Visit report: supply logistics for a group of hospitals and light-assembly plants

Their staff push supply carts along corridors all day. They want a driverless tugger: a mobile robot with a tow hook that finds a cart, couples to it, tows it and drops it off unaided. We expect 300 a year. Mid-priced: it has to pay back against labour, but must not feel cheap.

- **Towing:** 300 kg carts on the level, 200 kg on 5% ramps. The coupling must stand a 600 N jerk. A cart may bear on it with 10 kg during pick-up.
- **Speed:** at least 1.3 m/s on the level.
- **Carts (existing):** four wheels and a printed label. A 25 mm square steel bar runs across the front, its underside 100 to 350 mm above the floor. The middle 400 mm is free, with 60 mm clear behind it.
- **Corners:** the cart must follow with the robot turned up to 70° to it, either way.
- **Floors:** ridges and dips up to 10 mm.
- **Size, without cart:** at most 650 mm wide, 1,450 mm long and 1,000 mm high with the hook straight behind, at any height. At most 120 kg, for the delivery van's tail lift.
- **Energy:** 24 V battery, 9 hours a charge, under way 70% of the time and mostly without a cart. Their docks have two contacts, 92 and 141 mm above the floor. Mains charging as a fallback.
- **Surroundings:** dry, indoors, 5 to 40 °C, IP20. People everywhere, so ISO 3691-4 applies. Staff must be able to push a stopped robot aside.
- **Later use:** the towing gear should come off so that the vehicle can carry other equipment.

Our maker is a mid-sized machine builder with fabrication, machining and assembly. It has the usual subcontractors for castings, plastics, rubber, coatings and electronics, and trade suppliers for standard components.

**Design reasoning**

## What the ramp asks of the tyres

I allow 100 kg for the robot. With a 200 kg cart on 5%, gravity takes 300 × 9.81 × 0.05 = 147 N and rolling at 2% takes 59 N, so 206 N in all. Accelerating at 0.1 m/s² makes it 236 N. A 300 kg cart on the level needs only 78 N. The ramp sizes the drive, and the 600 N jerk sizes the coupling.

## Six wheels, with the driven pair sprung

Two driven wheels near the middle and a caster at each corner let the robot turn on the spot. Rigidly mounted, the driven wheels would hang free in a dip, so each has its own spring. It has a rate of 4.8 N/mm and is compressed from 98 to 57 mm, which gives 198 N. With the drive's own 72 N, each tyre carries 270 N. At a friction of 0.5 the pair pulls 270 N, and still 222 N over a 10 mm dip.

A single trailing arm would be simpler. Pivoted 145 mm from the axle and 107 mm above the floor, it would change the tyre load by 135 × 107 / 145 = 100 N under full pull. Two level, parallel links of 85 mm avoid that. Travel is 14.5 mm each way.

Each 125 mm wheel needs 206 / 2 × 0.0625 = 6.4 N m. A 0.68 N m motor through a 15:1 worm box at 78% gives 8 N m. At 3,440 rpm the robot does 1.5 m/s. The motors lie lengthwise, which leaves the middle free for the battery.

## Why the arm pivots over the middle

A hitch on the rear edge is the obvious place, but it sits 410 mm behind the drive axle. With the cart at 70°, 206 N would turn the robot with 79 N m. The tyres can steer with at most 2 × 135 × 0.2225 = 60 N m. I put the pivot 35 mm from the axle, where the same pull gives 7 N m. The price is an arm that reaches over the deck and down behind it.

The pivot is a 25 mm C45 shaft in two 6005 bearings, 72 mm apart. A 600 N jerk on the lowest bar acts 375 mm below it, which is 225 N m. When the cart pushes, the arm's weight adds about 50 N m, and one bearing carries 275 / 0.072 + 300 = 4.1 kN, against a static rating of about 6.5 kN. The arm swings 90° each way to polyurethane buffers, and the robot halts at 80°. For coupling, a motor-driven screw brake holds the arm straight with an estimated 25 N m.

## Reaching bars from 100 to 350 mm

A single hinged arm of 480 mm would tilt its toe by more than 30° over this range, so hook and jaws would meet most bars askew. A vertical slide stays level but needs a mast and guides. Two parallel links of 480 mm, 140 mm apart, also keep the toe level, on plain pins in dry bushes. From -8° to 36° the toe's seat moves from 57 to 406 mm above the floor. The hook stands 22 mm above that seat, so it passes under bars from 79 mm up.

The lift actuator sits diagonally between the links. At the top its lever is 100 mm. Arm weight and 10 kg on the toe ask about 86 N m there, or 860 N of its 1,500 N. Its screw locks itself, so the arm stays up without power.

## Holding the bar without play

The hook stands behind the bar and two jaws close on its front. The jaws hang on a parallelogram and so stay upright. The clamp actuator pushes on a 70 mm lever against 52 mm at the jaws: 1,500 × 70 / 52 = 2.0 kN. Hook, jaws and crossbar are S355. With the jerk added to the clamp force, the hook's 8 × 17.6 mm root sees 2,640 × 15.5 / 412 = 99 MPa. If the cart pushes as hard, the crossbar sees 1,320 × 70 / 500 = 185 MPa of bending where it leaves its backing bar, and about 70 MPa of shear, because the jaws press 42 mm below it.

Two sprung pitch pivots let the toe rise with the bar where a ramp begins or ends; where the bar sinks, the lift has to follow. For towing, the lift lowers by 8 mm and the gripper rides on the bar. Should the clamp slacken, 14 mm of hook stay behind it.

## A tube frame that carries the tow gear directly

Four posts of 30 × 30 × 2 mm tube stand at 400 × 612 mm. Each has a threaded M10 cap at both ends: the caster below, the tow module's bolt above. The upper caps stand 2 mm proud of the plastic deck, so steel bears on steel. With the cowl off, four bolts and the deck plugs release the module for other equipment.

At 300 a year, laser cutting, folding, sawing and welding S235 need fixtures but no dies. Injection moulds for an 890 mm shell would not pay. Shell, skirts and cowl are thermoformed ABS, and front and rear skirt share one tool. This asks for draft, generous radii and routed openings. Pins, spacers and shafts are turned. The NBR tyres are moulded onto aluminium hubs.

## Seeing people and stopping

Two 270° safety scanners at opposite corners see all round, except where the arm and cart stand. Their plane, 188 mm up, passes through the gap between skirts and shell. Each is levelled on three screws, and a separate guard takes the knocks. A safety controller chooses the fields from speed, direction and arm angle, and two contactors in series cut the drives.

On a 5% descent with 200 kg and a friction of 0.4, braking is (216 + 59 - 147) / 300 = 0.43 m/s². From 1.5 m/s that takes 2.6 m, inside a 3 m field. With a cart on a slope I hold the robot to 0.7 m/s.

Scanners, computers, cameras, motors, gearboxes, actuators, casters, bearings and battery are bought.

## Wires past a turning arm

The arm's cables leave the module's rear crossbar through a strain relief, loop past the pivot and run inside the lower link. They come out through lined slots to plugs at each device. The front skirt is wired on the bench and parts at two plug pairs.

## Building and servicing it

Weld and coat the frame, then pin in the bench-built drives and fit the casters. Electrics, battery, scanners and lights follow, then skirts and shell. The module frame comes with its pivot and is bolted down; brake, links, lift actuator and gripper follow. Bulkhead, tray and cowl close it. Four screws open the cowl, and clipped pins release the links. Battery and breakers lie under the shell, so the tow module has to come off before they can be reached.

## Against the brief

- **300 kg level, 200 kg on 5%:** met on the level by calculation. Starting on the ramp needs a friction of 236 / 540 = 0.44, and up to 0.47 with ballast. That is close to the assumed 0.5, so the tyres' grip is to be tested. Starting on the ramp with the driven wheels in a 10 mm dip is missed: it needs 252 / 444 = 0.57. More spring load on them has to be worked out, together with the ballast.
- **1.3 m/s:** met, 1.5.
- **600 N jerk:** met in hook, jaws and pivot. With a high bar the lift screw must hold about 1.5 kN, as much as it pushes with. When the cart pushes, the clamp screw must hold up to 2,640 × 52 / 70 = 2.0 kN. A clamp that pushed harder would raise that load too, so both actuators push with 1,500 N but are bought to hold 2,500 N. Both holding forces are to be tested.
- **10 kg at pick-up:** missed. With the arm braked straight the robot stands, but narrowly: with the casters swivelled for reversing, the front pair keeps an estimated 28 N. Beyond about 44° of swing the far casters would lift. Low ballast at the front must guard against tipping; its mass has to be worked out, also for an empty arm swung aside. With 10 kg on the toe at 80° it would take (110 × 9.81 - 540) × (sin 80° / sin 44° - 1) = 225 N, or 23 kg, which is too heavy, so the control lets the lift bear up under a bar only while the arm is braked straight.
- **Bars at 100 to 350 mm:** met, 79 to 406. Jaws and hook need 260 mm of the bar's width and up to 49 mm behind it.
- **Finding carts by their label:** to be tested, with a camera in the arm's upright.
- **70° corners:** met, 80, though at that limit one caster has almost no load left.
- **10 mm floors:** met in wheel travel, 14.5, but missed with a cart. A ridge under the rear casters lifts the toe by about 10 × 1,071 / 612 = 17.5 mm, while the gripper floats only 8 mm and the lift is too slow to follow. A longer float, with a taller hook, must be designed. Starting with the driven wheels against a square-edged ridge asks a friction of tan 33° = 0.65, not 0.5, so the robot backs off and takes it rolling, which is to be tested.
- **Size:** met, 580 wide, 1,273 long, 900 high.
- **120 kg:** met on the mass budget, 100, before the ballast, which may add 20 at most. At 120 kg, starting on the ramp needs a friction of 252 / 540 = 0.47. Braking on the descent falls to (216 + 63 - 157) / 320 = 0.38 m/s²: from 1.5 m/s that would use up the 3 m field, so with a cart the robot slows to 0.7 m/s before the ramp begins. From there it takes 0.64 m instead of 0.57. I set the scanners' fields for 120 kg, with 1 m at 0.7 m/s.
- **9 hours:** met by calculation without a cart, at up to about 1.4 m/s; open with carts. With 40 Ah, 960 Wh less 50 Wh left free for braking energy and 48 Wh kept for releasing the brakes would give 862 / 105 = 8.2 h. The battery therefore holds 50 Ah, in a case of the same size, as beams and rails leave no room for a bigger one. Driving takes 23 of the 105 W, and 28 at 120 kg, which still gives (1,200 - 50 - 60) / 110 = 9.9 h; a day's run has to confirm it. That is at about 1.05 m/s. At 1.5 m/s driving takes 120 × 9.81 × 0.02 × 1.5 × 0.7 / (0.78 × 0.8) = 40 W, which leaves 1,090 / 122 = 8.9 h, and every cart shortens it. The buyer must tell us the mean speed and the share of towing; a lower draw or room for a bigger battery then has to be found to suit. Towing 300 kg without a pause lasts about 5 h.
- **24 V, dock contacts, mains:** met, with a 24 V battery, pads at 92 and 141 mm and a 230 V charger on board.
- **IP20 and 5 to 40 °C:** IP20 met on the drawing, the temperatures to be tested. Above a bulkhead that ended with the arm's opening, at 604 mm, the 12.5 mm probe could enter the hood from behind. The bulkhead therefore follows the hood up to 648 mm and leaves at most about 10 mm beside it. The brake motor's 14 mm end has a 24 mm hole, which leaves 5 mm all round.
- **ISO 3691-4:** missed at the gripper, the rest to be tested. The gripper has no guard, and its current limit is not a safety function. It moves only while the fields beside the arm are clear. No guard can let the bar in and keep fingers out, so jaws and lift need a safety-rated force limit, with full clamp force only once no finger fits beside the bar; it has to be worked out.
- **Pushing aside:** to be tested. A switch releases the brakes, using the battery's reserve, but the push must also turn the worm boxes backwards.
- **Removable towing gear:** met. The stop button sits on the arm, so equipment that replaces it must bring its own.
- **Mid-range price:** not costed. Cost and payback against labour must be known before release.

## Where the tugger can still pinch or tip

The gripper's force limit and longer float, the ballast and the firmer drive springs aren't yet in the model that follows. They hold up its release, and so do the holding tests of lift and clamp and the runs at ridge and ramp.

design.py (build123d, millimetres) builds the pieces and their assembly, and ends with product, the parts list, where each made piece names the folder of its shop programs. Part 1 of 6:

FILE: design.py
"""Tugger robot: a six-wheeled indoor base with a swinging, lifting tow hook. It drives toward -y."""
import functools
import math

from build123d import *


def polar(r, angle, about=(0, 0)):
    return about[0] + r * math.cos(math.radians(angle)), about[1] + r * math.sin(math.radians(angle))


def four(a, b, about=(0, 0)):
    return [(about[0] + i * a, about[1] + j * b) for i in (-1, 1) for j in (-1, 1)]


def shifted(spots, by):
    return [(x + by[0], y + by[1]) for x, y in spots]


THROUGH = 1000

# Top shell: it swells round the scanners at the front left and rear right
# The formed covers are drawn at their mean wall; tops come out up to 1.5 thicker and flanks thinner
LENGTH, WIDTH, DECK_Z = 890, 580, 352
SHELL_Z, SHOULDER_Z, SHELL_WALL, SHELL_DRAFT, SHELL_EDGE = 212, 313, 4, 1.2, 9
WAIST_X, WAIST_Y, SWELL_Y, CORNER_R, SWELL_R = 273, 426, 150, 48, 58
DECK_X, DECK_Y, DECK_R, COVE_R, COVE_LEAN = 233, 384, 18, 30, 8
SCANNER_X, SCANNER_Y = [size / 2 - SWELL_R - 2 for size in (WIDTH, LENGTH)]
CAMERA_Z, WINDOW_X, WINDOW_W, WINDOW_H = 275, 40, 54, 28

# Skirts
FLOOR_GAP, RIM_Z, LEDGE_Z, SKIRT_WALL, SKIRT_DRAFT, SKIRT_EDGE = 50, 140, 179, 3, 3, 9
WALL_SCATTER = 0.04  # what a drawn wall may come out full under a screw's head
BAND_X, BAND_Y = 227, 376
SIDE_DEPTH, SIDE_RIM, SIDE_APRON, SIDE_ARCH = 30, 357, 180, 72
END_DEPTH, END_RIM, END_APRON, END_ARCH = 47, 225, 103, 74
SCANNER_GAP, WHEEL_NOTCH, WHEEL_NOTCH_DEPTH = 53, 110, 16
SONAR_X, SONAR_PITCH, SONAR_Z, SONAR_D, SONAR_RIM = 135, 26, 160, 14, 1.5
SIDE_SONAR_AT, SONAR_BRACKET = (101, -360, 83), (28, 58)
PAD_ZS, PAD_W, PAD_H, PAD_SCREW_X = (92, 141), 30, 24, 29

# Cowl: a height, then the corners of that level's left half from nose to tail:
# the spine's edge and foot, the cheek's front and rear, the peak's root and tip
COWL_WALL, COWL_SEAM, COWL_SINK, COWL_CAMERA_Z, COWL_WINDOW_H = 4, 0.5, 5.5, 444, 22
COWL_ROWS = [
    (352, (133, -385), (147, -385), (233, -384), (233, 23), (92, 23), (78, 66)),
    (366, (132, -384), (146, -384), (232, -383), (232, 6), (91, 6), (77, 65)),
    (386, (131, -383), (145, -383), (231, -382), (231, -18), (90, -18), (76, 64)),
    (406, (129, -382), (143, -381), (229, -380), (229, -38), (89, -38), (75, 62)),
    (426, (126, -378), (139, -376), (224, -373), (223, -51), (88, -51), (74, 60)),
    (450, (121, -367), (133, -360), (212, -356), (212, -58), (86, -58), (72, 58)),
    (480, (114, -345), (126, -333), (194, -328), (196, -63), (84, -63), (70, 56)),
    (515, (103, -315), (116, -297), (171, -291), (174, -67), (81, -67), (67, 54)),
    (545, (92, -285), (105, -261), (150, -254), (153, -70), (78, -70), (65, 52)),
    (575, (79, -251), (93, -219), (127, -211), (130, -73), (75, -73), (62, 50)),
    (600, (68, -218), (82, -176), (107, -167), (109, -76), (71, -75), (59, 48)),
    (615, (62, -197), (75, -146), (94, -134), (95, -80), (68, -75), (57, 46)),
    (624, (58, -183), (69, -128), (76, -112), (76, -84), (65, -68), (55, 44)),
    (632, (55, -170), (63, -118), (64, -100), (64, -78), (62, -56), (53, 42)),
    (647, (49, -143), (55, -104), (56, -86), (56, -62), (56, -40), (50, 38)),
    (659, (43, -112), (49, -88), (50, -72), (50, -52), (50, -32), (45, 32)),
    (663, (35, -88), (40, -74), (41, -62), (41, -46), (41, -28), (37, 22)),
    (664, (24, -68), (28, -60), (29, -52), (29, -40), (29, -26), (26, 6))]
COWL_ROUNDS = (18, 12, 40, 50, 18, 45)
LEG_X, LEG_TOP, LEG_END, LEG_EDGE = (160, 228), 388, 383, 12
LEG_KNEE, LEG_FALL = 310, 13  # the legs' ends slope, and the lowered arm swings over them
LEG_BLEND, LEG_BLEND_INSIDE = 2, 5  # where the legs leave the hood
ARCH_TILT, ARCH_Y = 12, -60
ARCH = [(112, 320), (112, 408, 12), (204, 408, 14), (156, 505, 200), (78, 612, 30)]

# Fixings and openings of the covers
POST_X, POST_Y = 200, 306
POSTS = [(i * POST_X, j * POST_Y) for j in (-1, 1) for i in (-1, 1)]
CAP_WINDOW, SOCKET_WINDOW, SOCKET_PANELS = 34, (40, 72), [(155, -252), (155, -140)]
SHELL_SCREWS = [(i * 173, y) for i in (-1, 1) for y in (-50, 250)]
SHELL_HOLE = 5.5  # leaves the ABS room to grow with heat
SHELL_WINDOWS = [(i * WINDOW_X, CAMERA_Z) for i in (-1, 1)]
COWL_WINDOWS = [(i * WINDOW_X, COWL_CAMERA_Z) for i in (-1, 1)]
COWL_SCREW_YS = (60, 260)
COWL_SCREWS = [(i * POST_X, y) for i in (-1, 1) for y in COWL_SCREW_YS]
SIDE_SKIRT, END_SKIRT = (SIDE_RIM, SIDE_APRON, SIDE_ARCH, SIDE_DEPTH), (END_RIM, END_APRON, END_ARCH, END_DEPTH)
SIDE_MITRE = SCANNER_Y - SCANNER_X + BAND_X - SCANNER_GAP * math.sqrt(2)
END_MITRE = SCANNER_X - SCANNER_Y + BAND_Y - SCANNER_GAP * math.sqrt(2)
SIDE_LEDGE_SCREWS = [(x, -9) for x in (-270, -90, 90, 270)]
END_LEDGE_SCREWS = [(x, -9) for x in (-170, -75, 75)]
SILL_SCREWS = [(x, -9) for x in (-55, 55)]
STAY_SCREWS, STAY_FOOT = [(i * (WHEEL_NOTCH + 14), -9) for i in (-1, 1)], 10  # a side skirt's lower edge is held on both sides of its wheel
SONAR_HOLES = [(i * SONAR_X + j * SONAR_PITCH / 2, SONAR_Z) for i in (-1, 1) for j in (-1, 1)]
PAD_SCREWS = [(i * PAD_SCREW_X, z) for z in PAD_ZS for i in (-1, 1)]

# Frame
TUBE, TUBE_WALL, TUBE_R = 30, 2, 4
CASTER_H, CAP_H, CAP_THREAD = 156, 15, 10
SILL_Z, RING_Z = CASTER_H + CAP_H + TUBE / 2, DECK_Z - SHELL_WALL - TUBE / 2
BEAM_UNDER, BEAM_TOP, INNER_X, INNER_Y = SILL_Z - TUBE / 2, SILL_Z + TUBE / 2, POST_X - TUBE / 2, POST_Y - TUBE / 2
POST_TOP = DECK_Z + 2  # proud of the thickest deck that the shell's sheet can give, so the module bears on steel only
POST_H = POST_TOP - CASTER_H - 2 * CAP_H
BEAM_YS, SILL_NUTS, BEAM_NUTS = (-90, 140), (-250, 0, 250), (-172, -95, 0, 95, 172)
RIVET_NUT_D, CLINCH_HOLE, STANDOFF_D, STANDOFF_H = 7, {4: 5.4, 5: 6.4}, {3: 4.2, 4: 7.1}, 8
SHEET, PLATE = 2, 5
TUB_X, BAND_BACK, TUB_WINDOW, TUB_WINDOW_AT = 82, 12, 14, (-322, 72)
TUB_Y = BAND_Y - BAND_BACK - SHEET
END_PLATE_TOP, END_NUT_X, CAMERA_NUT_Z, END_HOLE = 246, 55, 234, (0, 116)
GROMMET_D, TIE_MOUNT_H, LOOM_D, ENCODER_CABLE_D = 25, 5, 7.5, 5.3
SHELF_X, SHELF_L, SHELF_T, SHELF_Z = 74, 112, 4, 196
TAB_W, TAB_L = 24, 22
SOCKET_PLATE_W, SOCKET_PLATE_L, SOCKET_PLATE_T, SOCKET_PITCH, PANEL_HOLE = 55, 76, 4, 23, 16.2

# Corners with buttons, front right and rear left
CORNER_Z, CORNER_T, CORNER_X, CORNER_Y, BUMPER_R, BUMPER_H = 171, 8, 261, 419, 33, 29
BUMPER_X, BUMPER_Y = END_RIM + 2, SIDE_RIM + 2
BUMPER_SCREWS, BUMPER_TAPPED = [(-243, -371), (-240, -396)], 15
BUTTON_PANEL_AT, BUTTON_PANEL_W, BUTTON_PANEL_H, BUTTON_X, BUTTON_Z, BEZEL_D = (-204, -353), 54, 40, 13, 18, 25

# Scanners: their own frame looks along -y
SCANNER_R, SCANNER_BACK, SCANNER_ZS = 51, 55, (152, 176, 208, 304)  # S300: 102 x 106 x 152; it scans 116 from its base, 188 above the floor
GUARD_Z, GUARD_T, SCANNER_PLATE_T, SCANNER_LUG_T = 146, 4, 4, 8
# The guard is screwed to the frame and stands clear of the scanner, so a knock on it leaves the scan plane as it is
GUARD_BACK, GUARD_TOP, GUARD_EDGE = SCANNER_BACK + 3 + GUARD_T, 215, 20
GUARD_LUG_T, GUARD_TAPPED = 15, 13
GUARD_SCREWS = [(x, BEAM_UNDER + GUARD_LUG_T / 2) for x in (-22, 4)]
SCANNER_SCREWS = [(-30, -12), (30, -12), (-30, 40), (30, 40)]
# The scanner's plate is clamped between nuts on three screws; a twelfth of a turn tilts the scan plane by 0.1 degree
LEVEL_SCREWS, LEVEL_GAP, LEVEL_NUT_H, SCANNER_TAIL = [(6, 68), (-38, 68), (-38, 110)], 6, 3, 119
SCANNER_LUG_Z = SCANNER_ZS[3] - LEVEL_GAP
SINK_D, SINK_UNDER = 9.2, 0.12  # countersink for ISO 10642 M4, and how far the head lies under the face

# Light band
LIGHT_RAIL_T, LIGHT_TOP, LIGHT_FLANGE, DIFFUSER_T, LED_Z, DIFFUSER_SCREW_Z = 1.5, 222, 18, 3, 197, 207
SIDE_BAND, END_BAND = (-303, 322), (-182, 146)
SIDE_STANDOFFS, END_STANDOFFS = (-294, -95, 105, 310), (-170, 134)
DIFFUSER_HOLE = 4.8  # leaves 21 mm2 of seat on an M4 standoff, and the pane room to grow with heat

# Wheels and drives
WHEEL_D, WHEEL_W, TRACK, AXLE_Y, TRAIL = 125, 32, 445, 35, 40
AXLE_Z = WHEEL_D / 2
CASTER_TURNS = (62, 58, -55, -55)
DRIVE_X, GEARBOX_W, WORM_OFFSET, DRIVE_RATIO = 152, 58, 30, 15
GEARBOX_PILOT, GEARBOX_PCD, GEARBOX_BORE = 55, 65, 14  # size 030 worm gearbox
GEARBOX_SCREWS = [polar(GEARBOX_PCD / 2, 45 + 90 * k) for k in range(4)]
MOTOR_D, MOTOR_YS, MOTOR_SCREWS = 80, (-55, -175, -207, -225), four(34, 8)
MOTOR_BOX, MOTOR_SOCKETS, ENCODER_SOCKET = (36, 56, 20), [(-8, 48), (9, 48)], (20, 9)  # the drive is unplugged here
ARM_X, ARM_T = DRIVE_X + GEARBOX_W / 2, 8
# Each drive hangs on two level links, so pulling and braking leave its wheel's load as it is; places are from the axle
DRIVE_PINS, DRIVE_LINK_L, DRIVE_LINK_R, DRIVE_LINK_X = [(60, 17.5), (60, 72.5)], 85, 16, 21
HANGER_PINS, STOP_LEVER = shifted(DRIVE_PINS, (DRIVE_LINK_L, 0)), 30
ARM_STOP = (HANGER_PINS[0][0] - STOP_LEVER, (DRIVE_PINS[0][1] + DRIVE_PINS[1][1]) / 2)  # a pin between the links: 14.5 of travel each way
ARM_TUBE_L = GEARBOX_W - 3
SEAT_Z, SEAT_T, SEAT_W, SPRING_Y, BRIDGE_Z = 124, 6, 44, 45, 187
SPRING_D, SPRING_WIRE, SPRING_COILS, SPRING_FREE = 32, 3, 7, 98  # 4.8 N/mm and 198 N; with the drive's weight, 270 N on each wheel
SPRING_FITTED = BRIDGE_Z - SEAT_Z - SEAT_T
GUIDE_D, GUIDE_H = 24, 12
WHEEL_BEARING = (20, 27, 42, 12)  # 6004: bore, inner ring, outside, width
HOUSING_FLANGE_D, HOUSING_FLANGE_T, HOUSING_D, HOUSING_L, BEARING_AT = 80, 6, 53, 19, 2
HUB_D, HUB_BORE, HUB_NECK, HUB_BOSS, HUB_L, HUB_WEB, HUB_RIM = 100, 17, 26, 34, 28, 10, 5
HUB_CAP_D, HUB_CAP_T, HUB_TAPPED = 52, 3, 8
HUB_SCREWS = [polar(16, 30 + 60 * k) for k in range(6)]
HUB_X = ARM_X + ARM_T + BEARING_AT + WHEEL_BEARING[3]
TREAD_AT = TRACK / 2 - WHEEL_W / 2 - HUB_X
COLLAR_D, COLLAR_L, AXLE_TAIL, AXLE_TAPPED, AXLE_PRESS = 25, 6, 62, 17, 0.012  # seat m5
KEY, KEY_L, KEY_SINK, KEY_RISE = 5, 20, 3, 2.3  # DIN 6885 A 5 x 5 x 20
KEY_SEATS = [(HUB_BORE / 2, 14), (GEARBOX_BORE / 2, -40)]

# Electrics in the base
RAIL_Y, RAIL_H, RAIL_LIP_X, RAIL_TRAY_X, BAY_X = 288, 94, 54, 183, 133
BAY_Z, RAIL_TOP = BEAM_TOP + SHEET, BEAM_TOP + RAIL_H
RAIL_GROMMET_AT = (101, 106)
DIN_LONG, DIN_SHORT = (160, 40), (100, 30)  # length, and the screws from the middle
TERMINALS_AT, SAFETY_AT, CONVERTER_AT, POWER_BOARD_AT = (-BAY_X, 0), (-BAY_X, 202), (-104, -190), (-154, -180)
DIODE_W = 32
DIODE_Y = (DIODE_W - DIN_LONG[0]) / 2
BREAKERS_AT, GROUND_AT, CONTROLLER_AT, CONTACTORS_AT = (BAY_X, -165), (BAY_X, -107), (BAY_X, 0), (BAY_X, 200)
REGULATOR_AT, REGULATOR_W = (BAY_X, -224), 36
# Rows on the top-hat rails: pitch and count
BASE_ROW, GROUND_ROW, MODULE_ROW, BREAKER_ROW, SAFETY_ROW = (8, 16), (10, 4), (6.2, 16), (18, 4), (22.5, 6)
ISOLATOR_AT, ISOLATOR_W, ISOLATOR_L, KNOB_D, ISOLATOR_SCREWS = (-235, 135), 60, 46, 40, four(24, 24)  # turned from the front left wheel arch
SPEAKER_AT, SPEAKER_W, SPEAKER_L, SPEAKER_CONE, SPEAKER_SCREWS = (-215, 135), 60, 28, 44, four(24, 24)  # it sounds into the front right wheel arch
SOUND_HOLES = [(0, 0), *[polar(9 * ring, 60 * k / ring) for ring in (1, 2) for k in range(6 * ring)]]
COMPUTER_AT, CHARGER_AT, BRIDGE_YS = (0, -233), (0, 255), (-235, 0)
COMPUTER_EARS, CONVERTER_EARS, CONTROLLER_EARS = [(-66, 0), (66, 0)], [(0, -72), (0, 72)], four(30, 62)
CHARGER_EARS, ROUTER_EARS, DRIVER_EARS = four(62, 45, (0, -30)), [(0, -39), (0, 39)], [(0, -36), (0, 36)]
BRIDGE_W, BRIDGE_L, BRIDGE_SCREWS = 156, 92, four(65, 30)
COVER_L, COVER_T, COVER_SCREW_Y, VENT_D, VENT_PITCH = 160, 1.5, 64, 5, 10
BATTERY_W, BATTERY_L, BATTERY_H, STRAP_W, BATTERY_TRAY_H = 104, 194, 200, 26, 30
BATTERY_PAD = (160, 3)
EARTH_AT, EARTH_FLANGE, RING_T = (112, POST_Y), 1, 0.8
BATTERY_Y, BATTERY_Z = sum(BEAM_YS) / 2, FLOOR_GAP + 2 * SHEET
BOARD_T, INTERFACE_BOARD, POWER_BOARD, BOARD_MARGIN = 1.6, (100, 70), (54, 150), 4.5
INTERFACE_HOLES, POWER_HOLES = [four(w / 2 - BOARD_MARGIN, h / 2 - BOARD_MARGIN) for w, h in (INTERFACE_BOARD, POWER_BOARD)]
CASE_H, CASE_WALL = 15, 2
CAMERA_BACK, CAMERA_SCREW_X = 395, 45

# Tow module: frame and pedestal
BAR, FOOT_W, FOOT_L, MODULE_RAIL_Y, CROSSBAR_YS = 25, 34, 54, 290, (-202, -82)
BAR_Z, MODULE_Z = POST_TOP + PLATE + BAR / 2, POST_TOP + PLATE + BAR
TRAY_SCREW_YS, BULKHEAD_SCREW_XS, LOOM_HOLE = (-275, -125), (-140, -60, 60, 140), 16
PEDESTAL_X, PEDESTAL_T, PEDESTAL_YS, NOSE_ZS = 25, 4, (-214, -116, -72), (457, 517)
BACK_PLATE_W, BACK_PLATE_T, ENCODER_SCREW_X, ENCODER_SCREW_Z = 70, 6, 28, 392
NOSE_SLOT, PEDESTAL_SLOT = (-72, 492), (-150, 430)
TRAY_X, TRAY_YS, TONGUE_W = 212, (-338, -102), 140
TONGUE_Y, BOLT_NOTCH = -330, 22
TRAY_TABS, TRAY_TAB_W = [(i * 180, 408) for i in (-1, 1)], 20
MODULE_COMPUTER_AT, DRIVERS_AT, MODULE_TERMINALS_AT, MODULE_CONVERTER_AT = (105, -160), [(-62, -145), (-128, -145)], (-95, -268), (-172, -255)
BULKHEAD_HOLE = (-95, 405)
BULKHEAD_Y, BULKHEAD = -97, [(214, 370), (214, 420, 30), (159, 515), (114, 575), (86, 605), (58, 621), (40, 648, 6)]  # it follows the hood's inside

# Swing pivot and its brake
SWING, SWING_LIMIT = -16, 90
PIVOT_Z, PIVOT_D, PIVOT_L = sum(NOSE_ZS) / 2, 60, 84
PIVOT_BEARING, SEAT_PRESS = (25, 32, 47, 12), 0.02  # 6005 in N7 seats
ROOT_T, ROOT_W, ROOT_YS, ROOT_ZS = 4, 104, (45, 95), (415, 610)
ROOT_SLOT, LUG_HOLE = (16, 30, 500), (0, -16)
BUFFER_D, BUFFERS = 25, [(-35, PIVOT_Z + j * 14) for j in (-1, 1)]  # 2 MPa when the tyres slip against them
LUG_W, LUG_FRONT, LUG_REACH, LUG_DEPTHS = 84, -38, 62, (22, 32)
SPACER_D = 31
SLEEVE_D, SLEEVE_PROUD = 30, 2  # the sleeve slides in the lower lug, so the welded fork's width needs no fit
LUG_SPACER_L, MID_SPACER_L = LUG_REACH - ROOT_T - PIVOT_L / 2, PIVOT_L - 2 * PIVOT_BEARING[3]
SHAFT_HEAD_D, SHAFT_THREAD, SHAFT_THREAD_L, STUB_D, STUB_L = 34, 20, 10, 8, 24
SPANNER_HOLES, SPANNER_D, SPANNER_DEPTH = [(-9, 0), (9, 0)], 4, 4  # for a pin spanner
ENCODER_PLATE_Z, ENCODER_PLATE_T, ENCODER_PLATE_R, ENCODER_HOLES = 403, 3, 48, [(0, -24), (0, 24)]
TETHER_T, CLAMP_RING_D, CLAMP_RING_ZS = 0.5, 20, (4, 10)  # the encoder's spring coupling, and its clamp above the plate
DISC_Z, DISC_D, DISC_BORE, DISC_T = PIVOT_Z + LUG_REACH, 84, 36, 4
DISC_SCREWS = [polar(25, 45 + 90 * k) for k in range(4)]
BRAKE_GAP, BRAKE_BACK, LINING_T, LINING_BORE, PRESSURE_T, BRAKE_THREAD, BRAKE_LEAD = 0.5, 1, 2, 62, 12, 10, 1.5
PRESSURE_Z = DISC_Z + DISC_T + BRAKE_GAP + LINING_T
BRAKE_PLATE_Z, BRAKE_PLATE_T, BRAKE_PLATE_TAIL, BRAKE_SPACER_L = 571, 10, 70, 8
BRAKE_MOTOR_Z = BRAKE_PLATE_Z + BRAKE_PLATE_T + BRAKE_SPACER_L
BRAKE_POST, BRAKE_POST_Y, BRAKE_POST_TAPPED = (40, 30), -77, 17
BRAKE_POST_SCREWS, BRAKE_DOWELS, DOWEL_SEAT = four(12, 8), [(-22, 0), (22, 0)], 5.97
BRAKE_EARS = [polar(32, a) for a in (55, 150, 230)]
SPINDLE_D, DRIVE_END_D, DRIVE_END_FLAT, DRIVE_END_ZS = 18, 8, 3, (14, 36)

# Lift: places on a link are (along, above)
LIFT, LIFT_RANGE = 1, (-8, 36)  # the head stands 550 to 900 high
LINK_Y, LINK_ZS, LINK_L, LINK_W, LINK_H = 70, (450, 590), 480, 60, 25
BOSS_D, BOSS_L = 30, 93
ACTUATOR_FOOT, ACTUATOR_TIP, EYE_W, EYE_R, EYE_PLAY = (215, 29), (440, -39), 20, 10, 0.5
LUG_FEET = (13, 22)  # half the length of each lug's weld
LINK_SLOT, LINK_SLOTS_UNDER, LINK_SLOTS_OVER, EDGING = (70, 24), (115,), (155, 400), 1.5
STOP_AT, STOP_D, RESET_AT, RESET_D = 92, 22, 52, 16
BUTTON_HOLES, NUT_ROOM = [(STOP_D, STOP_AT), (RESET_D, RESET_AT)], 9  # the ring nuts go in from below
CONTACT_BOX_YS, CONTACT_BOX_W, CONTACT_BOX_H, CONTACT_SOCKET = (RESET_AT - 14, STOP_AT + 20), 48, 24, (100, -14)
LIFT_TUBE, CLAMP_TUBE, ROD_BACK, SOCKET_RISE = 198, 132, 40, 1
GEAR_CASE, GEAR_CASE_W, GEAR_CASE_ZS, ACTUATOR_MOTOR_Z, ACTUATOR_MOTOR_END = (13, 45), 38, (-17, 52), 34, 115
HAND_DRIVE_Y, SEAM = 33, 0.6

# Gripper: places are (behind, above) the head's upper pin
GRIP_T = 3
UPRIGHT_W, UPRIGHT_US, UPRIGHT_VS, UPRIGHT_LIP, LIP_END = 130, (20, 76), (-499, -77), 20, -270
UPRIGHT_HOLES = [(60, -190 - 18 * k) for k in range(3)]
HEAD_SLOPE, HEAD_FRONT, HEAD_TOP = ((27, 16), (67, -70)), -22, 28
LABEL_CAMERA_V, LABEL_SCREW_X, UPRIGHT_WINDOW = -94, 32, (40, 42)
LABEL_SOCKET_X, LABEL_SOCKET_V, USB_D = -10, LABEL_CAMERA_V - 9, 3.5
TIE_BAR_U, TIE_BAR_V, TIE_BAR_W = -12, LABEL_SOCKET_V - USB_D / 2 - TIE_MOUNT_H, 20  # across the head, under the leads of camera and clamp
PITCH_AXLE, TOE_AXLE, AXLE_TUBE_D = (61, -468), (225, -493), 22
FOOT_LINK_W, FOOT_V, TOE_U, TOE_V, HORN, HORN_R = 118, -518, 238, -475, (48, -375), 4
PITCH_TUBE_L, TOE_TUBE_L = UPRIGHT_W - 2 * GRIP_T - 3, FOOT_LINK_W - 2 * GRIP_T - 3
CARRIER_W, CARRIER_US, CARRIER_VS, CARRIER_LIP, CARRIER_LIP_VS = 74, (82, 125, 244), (-511, -466, -173), 15, (-305, -202)
CARRIER_CAP_T, CAP_FINGER = 6, (12, 18)
END_BLOCK_T, TOE_PLATE_L, TOE_PLATE_HOLE, CARRIER_WEB_VS = 10, 48, 12, (-509, -355)
HOOK_U, HOOK_PLATE, HOOK_T, HOOK_BOLT_X, HOOK_BOLT_V = CARRIER_US[2] + END_BLOCK_T, (60, 40, 6), 8, 18, -489
HOOK_FACE, HOOK_TIP, CART_BAR, TOW_FLOAT = HOOK_U + 1, -444, 25, 8
CLAMP_PIVOT, CLAMP_PITCH, CLAMP_L, CLAMP_EAR, CLAMP_HANG, CLAMP_RANGE = (100, -433), 60, 80, (93, 14), (114, -188), (33, 64)  # the jaws open from 19 to 51
CLAMP_BOSS_D, CLAMP_LINK_R, CLAMP_LINK_X = 18, 14, 21
BLOCK_W, BLOCK_US, BLOCK_END, BLOCK_HOLE = 62, (-14, 19), 13, (11, -2)
CARRIER_BOSS_L, BLOCK_BOSS_L = CARRIER_W - 2 * GRIP_T - 3, BLOCK_W - 2 * GRIP_T - 3
FLAT_BAR, BACKING_L, CROSSBAR_L, JAW_T, JAW_U, JAW_BOLT_X = (10, 30), 112, 244, 8, 69, 44
CLAMP = math.degrees(math.acos((HOOK_FACE - CART_BAR - JAW_U - CLAMP_PIVOT[0]) / CLAMP_L))
SPRING_RODS, ROD_D = [(58, -387), (48, -502)], 6
ANCHORS, ANCHOR_BLOCK, ANCHOR_HOLE = [(64, -255), (185, -491)], (18, 12, 16), 11.5
RETURN_D, RETURN_WIRE, RETURN_COILS, RETURN_FREE, RETURN_FITTED = 10, 1.5, 42, 81, 105
RING_R, RING_WIRE = 5.5, 3

# Pins and dry bushes by pin diameter: the clip's groove, thickness and outside (DIN 6799); the bush's outside, flange and length
CLIPS = {8: (6, 0.7, 12), 10: (8, 1, 16), 12: (9, 1.1, 18.5), 16: (12, 1.3, 23)}
BUSHES = {10: (12, 18, 9), 12: (14, 20, 12), 16: (18, 24, 17)}
PIN_PLAY, CLIP_PLAY, PIN_HEAD, PIN_CENTRE = 0.05, 0.5, 3, 5
SUSPENSION_GRIP, EYE_GRIP = GEARBOX_W + 2 * ARM_T, EYE_W + 2 * (EYE_PLAY + PLATE)


# ---------------------------------------------------------------- sketches and features

CUT, KEEP = Mode.SUBTRACT, Mode.INTERSECT


def level(z):
    """Sketch plane (x, y) at a height; it is extruded upward."""
    return Plane.XY.offset(z)


def flank(x):
    """Sketch plane (y, z); it is extruded toward +x."""
    return Plane.YZ.offset(x)


def front(y):
    """Sketch plane (x, z); it is extruded toward -y."""
    return Plane.XZ.offset(-y)


def mirrored(*half):
    """A whole outline from its right half."""
    return [*half, *[(-c[0], *c[1:]) for c in half[::-1]]]


def outline(plane, *corners):
    """A polygon; a corner's third number is its radius."""
    spots, edges = [], []
    for a, b, c in zip([corners[-1], *corners], corners, [*corners[1:], corners[0]]):
        p = Vector(*b[:2])
        if len(b) < 3 or b[2] <= 0:
            spots.append((p, None, p))
            continue
        u, v = (Vector(*a[:2]) - p).normalized(), (Vector(*c[:2]) - p).normalized()
        half = math.acos(u.dot(v)) / 2
        back = b[2] / math.tan(half)
        spots.append((p + u * back, p + (u + v).normalized() * (b[2] / math.sin(half) - b[2]), p + v * back))
    for (start, crown, end), following in zip(spots, [*spots[1:], spots[0]]):
        if crown is not None:
            edges.append(Edge.make_three_point_arc(start, crown, end))
        if (following[0] - end).length > 1e-6:
            edges.append(Edge.make_line(end, following[0]))
    face = Face(Wire(edges))
    return plane * (face if face.normal_at().Z > 0 else -face)


def panel(plane, a0, a1, b0, b1, r=0):
    """A rectangle between two pairs of limits."""
    return outline(plane, (a0, b0, r), (a1, b0, r), (a1, b1, r), (a0, b1, r))


def windows(plane, w, h, r, spots):
    return [panel(plane, a - w / 2, a + w / 2, b - h / 2, b + h / 2, r) for a, b in spots]


def circles(plane, d, spots=((0, 0),)):
    return [plane * Pos(a, b) * Face(Wire.make_circle(d / 2)) for a, b in spots]


def inset(corners, by):
    """An anticlockwise outline moved inward; its radii follow."""
    out = []
    for a, b, c in zip([corners[-1], *corners], corners, [*corners[1:], corners[0]]):
        u, v = Vector(b[0] - a[0], b[1] - a[1]).normalized(), Vector(c[0] - b[0], c[1] - b[1]).normalized()
        step = Vector(-u.Y - v.Y, u.X + v.X) * (by / (1 + u.dot(v)))
        out.append((b[0] + step.X, b[1] + step.Y, b[2] - by * math.copysign(1, u.cross(v).Z) if len(b) > 2 and b[2] else 0))
    return out


def folded(plane, t, *path):
    """The section of a folded sheet that lies to the left of a path; bends have an inner radius of one thickness."""
    ways = [Vector(b[0] - a[0], b[1] - a[1]).normalized() for a, b in zip(path, path[1:])]
    near, far = [], []
    for p, u, v in zip(path, [ways[0], *ways], [*ways, ways[-1]]):
        step, turn = Vector(-u.Y - v.Y, u.X + v.X) * (t / (1 + u.dot(v))), u.cross(v).Z
        radii = (0, 0) if abs(turn) < 1e-9 else (2 * t, t) if turn > 0 else (t, 2 * t)
        near.append((*p, radii[0]))
        far.append((p[0] + step.X, p[1] + step.Y, radii[1]))
    return outline(plane, *near, *far[::-1])


def half_section(*corners):
    """The (radius, z) outline of a turned piece."""
    return outline(Plane.XZ, *corners)


def ring_section(bore, d, z0, z1, lead=0):
    """The half section of a sleeve, with a lead-in at both ends of its bore."""
    r = bore / 2
    inside = [(r + lead, z1), (r, z1 - lead), (r, z0 + lead), (r + lead, z0)] if lead else [(r, z1), (r, z0)]
    return half_section((d / 2, z0), (d / 2, z1), *inside)


def hexagon(plane, flats):
    return outline(plane, *[polar(flats / math.sqrt(3), 60 * k) for k in range(6)])


def drill(plane, d, spots=((0, 0),), depth=None):
    """Holes square to a plane: right through, or to a depth under it."""
    extrude(circles(plane, d, spots), amount=-depth if depth else THROUGH, both=not depth, mode=CUT)


def countersink(z, spots):
    """Holes for countersunk M4 screws in a top face."""
    extrude(circles(level(z), SINK_D, spots), amount=(4.5 - SINK_D) / 2, taper=45, mode=CUT)
    drill(level(z), 4.5, spots)


def pierce(sketch):
    """Cuts a sketch right through the piece."""
    extrude(sketch, amount=THROUGH, both=True, mode=CUT)


def trim(sketch):
    """Keeps what lies within an outline."""
    extrude(sketch, amount=THROUGH, both=True, mode=KEEP)


# ---------------------------------------------------------------- covers


def shell_plan():
    half = [(0, -WAIST_Y, 900), (WIDTH / 2 + 5, -LENGTH / 2 - 5, SWELL_R), (WAIST_X, -SWELL_Y, 900), (WAIST_X, WAIST_Y, CORNER_R)]
    return [*half, *[(-x, -y, r) for x, y, r in half]]


def shell_body(wall=0):
    """The top shell as a solid, or the room a wall's thickness inside it."""
    foot = (DECK_Z - SHOULDER_Z) * math.tan(math.radians(COVE_LEAN))
    deck = mirrored((DECK_X, -DECK_Y, DECK_R), (DECK_X, DECK_Y, DECK_R))
    with BuildPart() as body:
        extrude(outline(level(SHELL_Z), *inset(shell_plan(), wall)), amount=SHOULDER_Z - SHELL_Z - wall)
        draft(body.faces().filter_by(lambda f: abs(f.normal_at().Z) < 0.1), level(SHELL_Z), SHELL_DRAFT)
        fillet(body.edges().group_by(Axis.Z)[-1], SHELL_EDGE - wall)
        extrude(outline(level(SHOULDER_Z - wall), *inset(deck, wall * math.tan(math.radians(45 - COVE_LEAN / 2)) - foot)), amount=DECK_Z - SHOULDER_Z)
        draft(body.faces().filter_by(lambda f: abs(f.normal_at().Z) < 0.1 and f.center().Z > SHOULDER_Z), level(SHOULDER_Z - wall), COVE_LEAN)
        fillet(body.faces().filter_by(Plane.XY).sort_by(Axis.Z)[1].inner_wires()[0].edges(), COVE_R + wall)
        fillet(body.edges().group_by(Axis.Z)[-1], SHELL_EDGE - wall)
    return body.part


def make_top_shell():
    with BuildPart() as part:
        add(shell_body())
        add(shell_body(SHELL_WALL), mode=CUT)
        extrude(windows(front(-DECK_Y), WINDOW_W, WINDOW_H, WINDOW_H / 2, SHELL_WINDOWS), amount=80, mode=CUT)
        pierce(windows(level(0), CAP_WINDOW, CAP_WINDOW, 4, POSTS))
        pierce(windows(level(0), *SOCKET_WINDOW, 5, SOCKET_PANELS))
        drill(level(0), SHELL_HOLE, SHELL_SCREWS)
    return part.part


def skirt_body(rim, apron, arch, depth, wall=0):
    """A skirt as a solid: a rim over two wheel arches, drawn from y = 0 toward -y."""
    face = mirrored((apron, FLOOR_GAP, 14), (apron, RIM_Z, arch), (rim, RIM_Z, 12), (rim, LEDGE_Z, 12))
    with BuildPart() as body:
        extrude(outline(front(0), *inset(face, wall)), amount=depth - wall)
        draft(body.faces().filter_by(lambda f: abs(f.normal_at().Y) < 0.1), front(0), SKIRT_DRAFT)
        fillet(body.edges().group_by(Axis.Y)[0], SKIRT_EDGE - wall)
    return body.part


def ledge(under=0):
    """The plane of a skirt's top, which falls outward by the draft."""
    return Plane((0, 0, LEDGE_Z), x_dir=(1, 0, 0), z_dir=(0, *polar(1, 90 + SKIRT_DRAFT))).offset(-under)


def sill(over=0):
    """The plane of a skirt's underside, which rises outward by the draft."""
    return Plane((0, 0, FLOOR_GAP), x_dir=(1, 0, 0), z_dir=(0, *polar(1, 90 - SKIRT_DRAFT))).offset(over)


def mitre(start, hand):
    """What a scanner takes off a skirt's end."""
    return outline(level(0), (hand * (start - 10), 10), (hand * (start + 60), -60), (hand * (start + 150), -60), (hand * (start + 150), 10))


def make_side_skirt():
    with BuildPart() as part:
        add(skirt_body(*SIDE_SKIRT))
        add(skirt_body(*SIDE_SKIRT, SKIRT_WALL), mode=CUT)
        pierce(mitre(SIDE_MITRE, -1))
        extrude(panel(level(FLOOR_GAP - 5), -WHEEL_NOTCH, WHEEL_NOTCH, -WHEEL_NOTCH_DEPTH, 20, 8), amount=15, mode=CUT)
        drill(ledge(), 5, SIDE_LEDGE_SCREWS, 5)
        drill(sill(5), 5, STAY_SCREWS, 6)
    return part.part


def make_rear_skirt():
    with BuildPart() as part:
        add(skirt_body(*END_SKIRT))
        add(skirt_body(*END_SKIRT, SKIRT_WALL), mode=CUT)
        pierce(mitre(END_MITRE, 1))
        drill(ledge(), 5, END_LEDGE_SCREWS, 5)
        drill(sill(5), 5, SILL_SCREWS, 6)
    return part.part


def make_front_skirt():
    with BuildPart() as part:
        add(make_rear_skirt())
        drill(front(-END_DEPTH), SONAR_D, SONAR_HOLES, 5)
        drill(front(-END_DEPTH), 4.5, PAD_SCREWS, 5)
        extrude(windows(front(-END_DEPTH), PAD_W + 1, PAD_H + 1, 3.5, [(0, z) for z in PAD_ZS]), amount=-5, mode=CUT)
    return part.part


def cowl_ring(z, *corners):
    """The control points round the cowl at one level."""
    spots = [Vector(x, y, z) for x, y in mirrored(*corners)]
    ring = []
    for a, b, c, r in zip([spots[-1], *spots], spots, [*spots[1:], spots[0]], COWL_ROUNDS + COWL_ROUNDS[::-1]):
        ring += [b + (a - b) * (r / (2.5 * r + (a - b).length)), b, b + (c - b) * (r / (2.5 * r + (c - b).length))]
    return ring


def blended(poles):
    """Points and tangents of a uniform cubic B-spline, three to a span."""
    spans = list(zip(poles, poles[1:], poles[2:], poles[3:]))
    return [((a * (1 - t) ** 3 + b * (3 * t ** 3 - 6 * t * t + 4) + c * (1 + 3 * t + 3 * t * t - 3 * t ** 3) + d * t ** 3) / 6,
             (b - a) * (1 - t) ** 2 + (c - b) * (1 + 2 * t - 2 * t * t) + (d - c) * t * t)
            for (a, b, c, d), t in [*[(span, k / 3) for span in spans for k in range(3)], (spans[-1], 1)]]


def bezier_poles(a, b, c, d):
    """The poles of the cubic that passes four points."""
    return [a, (b * 18 - a * 5 - c * 9 + d * 2) / 6, (c * 18 - d * 5 - b * 9 + a * 2) / 6, d]


def hood(wall, sink):
    """The cowl's hood with its raised spine, blended through its levels; with a wall, the room inside. It may sink into the deck."""
    rings = [cowl_ring(*row) for row in COWL_ROWS]
    below, above = [[p * 2 - q for p, q in zip(rings[k], rings[n])] for k, n in ((0, 1), (-1, -2))]
    ribs = []
    for column in zip(*[blended(ring + ring[:3]) for ring in (below, *rings, above)]):
        rib = [(p, up, along.cross(up).normalized()) for (p, up), (along, _) in zip(*map(blended, zip(*column)))]
        foot, up, normal = rib[0]
        ribs.append([foot - normal * wall + up * ((normal.Z * wall - sink) / up.Z), *[p - n * wall for p, _, n in rib[1:-1]], rib[-1][0] - Vector(0, 0, wall)])
    nets = [[[bezier_poles(*row) for row in zip(*[bezier_poles(*rib[j:j + 4]) for rib in ribs[i:i + 4]])] for j in range(0, len(ribs[0]) - 1, 3)] for i in range(0, len(ribs) - 1, 3)]
    caps = [Face(Wire([Edge.make_bezier(*strip[k][k]) for strip in nets])) for k in (0, -1)]
    return Solid(Shell(caps + [Face.make_bezier_surface(net) for strip in nets for net in strip]))


def cowl_leg(wall):
    """The ridge that covers the left rail of the module's frame."""
    with BuildPart() as body:
        side = [(-120, DECK_Z - 10), (LEG_END + 4, DECK_Z - 10), (LEG_END - 10, LEG_TOP - LEG_FALL), (LEG_KNEE, LEG_TOP, 120), (-120, LEG_TOP)]
        across = [(LEG_X[0] - 3, DECK_Z - 10), (LEG_X[1] + 1, DECK_Z - 10), (LEG_X[1] - 1.5, LEG_TOP), (LEG_X[0] + 4, LEG_TOP)]
        extrude(outline(flank(0), *inset(side, wall)), amount=WIDTH / 2)
        trim(outline(front(0), *inset(across, wall)))
        fillet(body.edges().filter_by(lambda e: e.center().Z > DECK_Z and e.center().Y > 0), LEG_EDGE - wall)
    return body.part


def cowl_body(wall=0, sink=0):
    with BuildPart() as body:
        leg = split(cowl_leg(wall), level(DECK_Z - sink), mode=Mode.PRIVATE)
        add(hood(wall, sink))
        add([leg, leg.mirror(Plane.YZ)])
        fillet(body.edges(Select.NEW).filter_by(lambda e: e.center().Z > DECK_Z + 1), LEG_BLEND_INSIDE if wall else LEG_BLEND)
    return body.part


def arch_plane():
    """The opening for the arm is routed from behind and a little above."""
    return Plane((0, ARCH_Y, ARCH[-1][1]), x_dir=(-1, 0, 0), z_dir=(0, *polar(1, ARCH_TILT)))


def arch():
    return outline(arch_plane(), *mirrored(*[(x, z - ARCH[-1][1], *r) for x, z, *r in ARCH]))


def make_cowl():
    with BuildPart() as part:
        add(cowl_body(sink=-COWL_SEAM))
        add(cowl_body(COWL_WALL, COWL_SINK), mode=CUT)
        extrude(Pos(arch_plane().z_dir * -50) * arch(), amount=200, mode=CUT)
        extrude(windows(front(-340), WINDOW_W, COWL_WINDOW_H, COWL_WINDOW_H / 2, COWL_WINDOWS), amount=60, mode=CUT)
        drill(level(LEG_TOP), 6.5, COWL_SCREWS, 5)
    return part.part


# ---------------------------------------------------------------- frame of the base


def square_tube(size, length, nuts=()):
    """A tube along x, with holes for rivet nuts in its top."""
    with BuildPart() as part:
        with BuildSketch(Plane.YZ):
            RectangleRounded(size, size, TUBE_R)
            RectangleRounded(size - 2 * TUBE_WALL, size - 2 * TUBE_WALL, TUBE_R - TUBE_WALL, mode=CUT)
        extrude(amount=length / 2, both=True)
        if nuts:
            drill(level(size / 2), RIVET_NUT_D, [(x, 0) for x in nuts], TUBE_WALL)
    return part.part


def make_post():
    return square_tube(TUBE, POST_H)


def make_long_tube():
    return square_tube(TUBE, 2 * INNER_Y)


def make_cross_tube():
    return square_tube(TUBE, 2 * INNER_X)


def make_sill_tube():
    return square_tube(TUBE, 2 * INNER_Y, SILL_NUTS)


def make_floor_beam():
    return square_tube(TUBE, 2 * INNER_X, BEAM_NUTS)


def make_post_cap():
    with BuildPart() as part:
        extrude(windows(level(0), TUBE, TUBE, TUBE_R, [(0, 0)]), amount=CAP_H)
        drill(level(0), CAP_THREAD)
    return part.part


def make_tub():
    with BuildPart() as part:
        height = BEAM_UNDER - FLOOR_GAP
        extrude(folded(front(0), SHEET, (-TUB_X, height), (-TUB_X, 0), (TUB_X, 0), (TUB_X, height)), amount=TUB_Y, both=True)
        pierce(windows(flank(0), TUB_WINDOW, TUB_WINDOW, 1, shifted([TUB_WINDOW_AT], (0, -FLOOR_GAP))))
        drill(level(0), CLINCH_HOLE[4], shifted(CHARGER_EARS, CHARGER_AT))
        knob = (ISOLATOR_AT[0], ISOLATOR_AT[1] - FLOOR_GAP)
        drill(flank(TUB_X), KNOB_D + 2, [knob], SHEET)
        drill(flank(TUB_X), 4.5, shifted(ISOLATOR_SCREWS, knob), SHEET)
        cone = (SPEAKER_AT[0], SPEAKER_AT[1] - FLOOR_GAP)
        drill(flank(SHEET - TUB_X), VENT_D, shifted(SOUND_HOLES, cone), SHEET)
        drill(flank(SHEET - TUB_X), 4.5, shifted(SPEAKER_SCREWS, cone), SHEET)
    return part.part


def make_sonar_bracket():
    """Stands out from the tub into a front wheel arch; its face is x = 0."""
    with BuildPart() as part:
        w, h = SONAR_BRACKET
        extrude(folded(level(0), SHEET, (0, 1 - w / 2), (0, 1 + w / 2), (TUB_X - SIDE_SONAR_AT[0], 1 + w / 2)), amount=h / 2, both=True)
        drill(flank(0), SONAR_D, [(0, j * SONAR_PITCH / 2) for j in (-1, 1)])
    return part.part


def make_end_plate():
    """Closes the tub, and carries a light rail and the foot of a skirt."""
    with BuildPart() as part:
        foot = [(y, FLOOR_GAP + SKIRT_WALL / math.cos(math.radians(SKIRT_DRAFT)) - y * math.tan(math.radians(SKIRT_DRAFT))) for y in (-LIGHT_FLANGE, BAND_BACK + SHEET)]
        extrude(folded(flank(0), SHEET, *foot, (BAND_BACK + SHEET, END_PLATE_TOP)), amount=TUB_X, both=True)
        drill(front(0), CLINCH_HOLE[5], [(i * END_NUT_X, z) for i in (-1, 1) for z in (SILL_Z, CAMERA_NUT_Z)])
        drill(front(0), GROMMET_D, [END_HOLE])
        drill(sill(8), CLINCH_HOLE[4], SILL_SCREWS, 8)
    return part.part


def make_skirt_stay():
    """Hangs edge on under a sill tube; a side skirt's underside is screwed to its foot."""
    with BuildPart() as part:
        seat, toe = sill(SKIRT_WALL), -LIGHT_FLANGE
        section = Plane(seat.origin, x_dir=(1, 0, 0), z_dir=-seat.y_dir)
        extrude(folded(section, SHEET, (-STAY_FOOT, 0), (STAY_FOOT + SHEET, 0), (STAY_FOOT + SHEET, BEAM_UNDER)), amount=2 * TUBE, both=True)
        trim(outline(flank(0), (toe, FLOOR_GAP), (0, FLOOR_GAP), (0, FLOOR_GAP + 15, 10), (BAND_BACK + 24, BEAM_UNDER - 20, 10), (BAND_BACK + 24, BEAM_UNDER), (BAND_BACK, BEAM_UNDER), (toe, RIM_Z - 30, 10)))
        drill(sill(8), CLINCH_HOLE[4], [(0, STAY_SCREWS[0][1])], 8)
    return part.part


def make_battery_tray():
    with BuildPart() as part:
        x = BATTERY_W / 2 + 2 * SHEET
        extrude(folded(front(0), SHEET, (-x, BATTERY_TRAY_H), (-x, 0), (x, 0), (x, BATTERY_TRAY_H)), amount=BATTERY_L / 2, both=True)
    return part.part


def make_computer_shelf():
    with BuildPart() as part:
        edge = -INNER_Y - COMPUTER_AT[1]
        extrude(outline(level(0), *mirrored((SHELF_X, edge), (SHELF_X, edge + SHELF_L, 10))), amount=-SHELF_T)
        pierce(windows(level(0), 70, 60, 10, [(0, 0)]))
        drill(level(0), 4, COMPUTER_EARS)
    return part.part

def make_hanger():
    with BuildPart() as part:
        beam, top, r, ((y, low), (_, high)) = BEAM_YS[1] - AXLE_Y, BEAM_UNDER - AXLE_Z, DRIVE_LINK_R, HANGER_PINS
        extrude(outline(flank(0), (beam - TUBE / 2, top), (ARM_STOP[0] - r, low + r, r), (y - r, low - r, r), (y + r, low - r, r), (y + r, high + r, r), (beam + TUBE / 2, top)), amount=ARM_T / 2, both=True)
        drill(flank(0), 12, [*HANGER_PINS, ARM_STOP])
    return part.part


def make_spring_bridge():
    with BuildPart() as part:
        x, y = INNER_X - DRIVE_X, BEAM_YS[1] - TUBE / 2 - SPRING_Y
        extrude(outline(level(0), (x, -60), (x, y), (-8, y), (-22, 20, 10), (-22, -20, 10)), amount=PLATE / 2, both=True)
        drill(level(0), 5)
    return part.part


def make_shell_tab():
    with BuildPart() as part:
        edge = INNER_X - SHELL_SCREWS[-1][0]
        extrude(outline(level(0), (edge, -TAB_W / 2), (edge, TAB_W / 2), (edge - TAB_L, TAB_W / 2, 6), (edge - TAB_L, -TAB_W / 2, 6)), amount=-PLATE)
        drill(level(0), 4)
    return part.part


def make_socket_plate():
    with BuildPart() as part:
        edge = INNER_X - SOCKET_PANELS[0][0]
        extrude(panel(level(0), edge - SOCKET_PLATE_W, edge, -SOCKET_PLATE_L / 2, SOCKET_PLATE_L / 2, 2), amount=-SOCKET_PLATE_T)
        drill(level(0), PANEL_HOLE, [(0, k * SOCKET_PITCH) for k in (-1, 0, 1)])
    return part.part


def make_corner_plate():
    with BuildPart() as part:
        extrude(outline(level(0), (-INNER_X, -POST_Y - TUBE / 2), (-POST_X - TUBE / 2 + 2, -POST_Y - TUBE / 2), (2 - BAND_X, -333), (2 - BAND_X, -BUMPER_Y, 2), (-CORNER_X, -BUMPER_Y, 3),
                        (-CORNER_X, -CORNER_Y, BUMPER_R - 3), (-BUMPER_X, -CORNER_Y, 3), (-BUMPER_X, 2 - BAND_Y, 2), (-INNER_X + 1, 2 - BAND_Y)), amount=CORNER_T)
        drill(level(0), 5, BUMPER_SCREWS)
    return part.part


def bumper_plan():
    return outline(level(0), (-BUMPER_X, -BUMPER_Y, 3), (-CORNER_X, -BUMPER_Y, 3), (-CORNER_X, -CORNER_Y, BUMPER_R - 3), (-BUMPER_X, -CORNER_Y, 3))


def make_corner_bumper():
    with BuildPart() as part:
        extrude(bumper_plan(), amount=-BUMPER_H)
        drill(level(0), 4, BUMPER_SCREWS, BUMPER_TAPPED)
    return part.part


def make_button_panel():
    with BuildPart() as part:
        extrude(outline(front(0), *mirrored((BUTTON_PANEL_W / 2, 0), (BUTTON_PANEL_W / 2, BUTTON_PANEL_H, 3))), amount=-SOCKET_PLATE_T)
        drill(front(0), PANEL_HOLE, [(-BUTTON_X, BUTTON_Z), (BUTTON_X, BUTTON_Z)])
    return part.part


def post_corner():
    """The post's inner front corner, in the scanner's frame."""
    dx, dy = INNER_X - SCANNER_X, SCANNER_Y - POST_Y - TUBE / 2
    return (dx + dy) / math.sqrt(2), (dy - dx) / math.sqrt(2)


def make_scanner_lug():
    with BuildPart() as part:
        near, far, edge = polar(24, -45, post_corner()), polar(24, 45, post_corner()), 4 - SCANNER_R
        extrude(outline(level(0), (edge, near[1], 5), near, post_corner(), far, (-26, SCANNER_TAIL, 10), (edge, SCANNER_TAIL, 6)), amount=-SCANNER_LUG_T)
        drill(level(0), 6, LEVEL_SCREWS)
    return part.part


def make_scanner_plate():
    with BuildPart() as part:
        r = SCANNER_R - 4
        extrude(outline(level(0), (-r, -r, r), (r, -r, r), (r, SCANNER_BACK, 3), (32, SCANNER_BACK, 3), (32 + SCANNER_BACK - SCANNER_TAIL, SCANNER_TAIL, 6), (-r, SCANNER_TAIL, 6)), amount=SCANNER_PLATE_T)
        countersink(SCANNER_PLATE_T, SCANNER_SCREWS)
        drill(level(0), 6.6, LEVEL_SCREWS)
    return part.part


def guard_lug_blank():
    """A wedge on the front of the post and the cross tube."""
    with BuildPart() as part:
        near, far = polar(14, -45, post_corner()), polar(32, 135, post_corner())
        heel = polar(38, 225, far)
        extrude(outline(level(BEAM_UNDER), (heel[0], GUARD_BACK, 3), (near[0], GUARD_BACK), near, far, (*heel, 5)), amount=GUARD_LUG_T)
    return part.part


def make_guard_lug():
    with BuildPart() as part:
        add(guard_lug_blank())
        drill(front(GUARD_BACK), 6, GUARD_SCREWS, GUARD_TAPPED)
    return part.part


def make_scanner_guard():
    with BuildPart() as part:
        r = SCANNER_R - 1
        extrude(folded(flank(0), GUARD_T, (-r - 5, GUARD_Z), (GUARD_BACK, GUARD_Z), (GUARD_BACK, GUARD_TOP)), amount=r + 5, both=True)
        trim(outline(level(0), *mirrored((r, -r, r), (r, GUARD_BACK + 5))))
        pierce(panel(level(0), GUARD_EDGE, r + 10, GUARD_BACK - 14, GUARD_BACK + 10, 3))  # room for the post's corner
        drill(front(0), 6.6, GUARD_SCREWS)
    return part.part


def light_rail(band, screws, standoffs, nuts):
    """Carries an LED strip and its diffuser; the skirt's top is screwed onto its flange."""
    with BuildPart() as part:
        under = SKIRT_WALL + LIGHT_RAIL_T
        flange = [(y, LEDGE_Z - under / math.cos(math.radians(SKIRT_DRAFT)) + y * math.tan(math.radians(SKIRT_DRAFT))) for y in (-LIGHT_FLANGE, BAND_BACK)]
        extrude(folded(flank(band[0]), LIGHT_RAIL_T, *flange, (BAND_BACK, LIGHT_TOP)), amount=band[1] - band[0])
        drill(front(0), 6, [(x, SILL_Z) for x in screws])
        drill(front(0), STANDOFF_D[4], [(x, DIFFUSER_SCREW_Z) for x in standoffs])
        drill(ledge(), CLINCH_HOLE[4], nuts, 8)
    return part.part


def make_side_light_rail():
    return light_rail(SIDE_BAND, SILL_NUTS, SIDE_STANDOFFS, SIDE_LEDGE_SCREWS)


def make_end_light_rail():
    return light_rail(END_BAND, (-END_NUT_X, END_NUT_X), END_STANDOFFS, END_LEDGE_SCREWS)


def diffuser(band, standoffs):
    with BuildPart() as part:
        extrude(panel(front(BAND_BACK - STANDOFF_H), *band, LEDGE_Z - 1, LIGHT_TOP, 1), amount=DIFFUSER_T)
        drill(front(0), DIFFUSER_HOLE, [(x, DIFFUSER_SCREW_Z) for x in standoffs])
    return part.part


def make_side_diffuser():
    return diffuser(SIDE_BAND, SIDE_STANDOFFS)


def make_end_diffuser():
    return diffuser(END_BAND, END_STANDOFFS)


PAD_L, PAD_T, PAD_RISE = 70, 4, 3


def pad_plan():
    return panel(level(0), -PAD_L / 2, PAD_L / 2, -PAD_H / 2 - 2, PAD_H / 2 + 2, 4)


def pad_face():
    return panel(level(0), -PAD_W / 2, PAD_W / 2, -PAD_H / 2, PAD_H / 2, 3)


def make_charging_pad():
    with BuildPart() as part:
        extrude(pad_plan(), amount=-PAD_T)
        extrude(pad_face(), amount=PAD_RISE)
        drill(level(0), 4, [(-PAD_SCREW_X, 0), (PAD_SCREW_X, 0)])
    return part.part


def make_camera_bracket():
    with BuildPart() as part:
        step, face = CAMERA_Z - 20, BAND_Y - CAMERA_BACK + SHEET
        extrude(folded(flank(0), SHEET, (BAND_BACK, CAMERA_NUT_Z - 9), (BAND_BACK, step), (face, step), (face, CAMERA_Z + 12)), amount=END_NUT_X + 12, both=True)
        drill(front(0), 5.5, [(i * END_NUT_X, CAMERA_NUT_Z) for i in (-1, 1)])
        drill(front(0), 4.5, [(i * CAMERA_SCREW_X, CAMERA_Z) for i in (-1, 1)])
        pierce(windows(front(0), 24, 12, 4, [(0, CAMERA_Z)]))
    return part.part


# ---------------------------------------------------------------- electrics' sheet metal


def din_screws(rail, at):
    return [(at[0], at[1] - rail[1]), (at[0], at[1] + rail[1])]


LEFT_NUTS = [*din_screws(DIN_LONG, BREAKERS_AT), *din_screws(DIN_SHORT, CONTACTORS_AT), *shifted(CONTROLLER_EARS, CONTROLLER_AT)]
RIGHT_NUTS = [*din_screws(DIN_LONG, TERMINALS_AT), *din_screws(DIN_LONG, SAFETY_AT), *shifted(CONVERTER_EARS, CONVERTER_AT)]
LIP_SCREWS = [p for y in BRIDGE_YS for p in shifted(BRIDGE_SCREWS, (0, y))]
COVER_SCREWS = [(BRIDGE_SCREWS[-1][0], j * COVER_SCREW_Y) for j in (-1, 1)]
LEFT_LIP_NUTS, RIGHT_LIP_NUTS = [p for p in LIP_SCREWS if p[0] > 0] + COVER_SCREWS, [p for p in LIP_SCREWS if p[0] < 0]


def rail(hand, nuts, lip_nuts):
    """A Z of sheet: the wall between two bays, with the side bay's floor and a lip for the bridges."""
    with BuildPart() as part:
        path = [(RAIL_LIP_X, RAIL_H - SHEET), (TUB_X - SHEET, RAIL_H - SHEET), (TUB_X - SHEET, 0), (RAIL_TRAY_X, 0)]
        extrude(folded(front(0), SHEET, *[(hand * x, z) for x, z in path[::hand]]), amount=RAIL_Y, both=True)
        drill(level(0), 6, [(x, y) for x in BEAM_NUTS for y in BEAM_YS if x * hand > 0])
        drill(level(0), CLINCH_HOLE[4], nuts + lip_nuts)
        drill(level(0), GROMMET_D, [(hand * RAIL_GROMMET_AT[0], RAIL_GROMMET_AT[1])])
    return part.part


def make_left_rail():
    return rail(1, LEFT_NUTS, LEFT_LIP_NUTS)


def make_right_rail():
    with BuildPart() as part:
        add(rail(-1, RIGHT_NUTS, RIGHT_LIP_NUTS))
        drill(level(0), STANDOFF_D[3], shifted(POWER_HOLES, POWER_BOARD_AT))
    return part.part


def make_bridge():
    """Spans the rails; it takes the interface board or the router."""
    with BuildPart() as part:
        extrude(windows(level(0), BRIDGE_W, BRIDGE_L, 5, [(0, 0)]), amount=SHEET)
        drill(level(0), 5, BRIDGE_SCREWS)
        drill(level(0), STANDOFF_D[3], INTERFACE_HOLES)
        drill(level(0), CLINCH_HOLE[4], ROUTER_EARS)
    return part.part
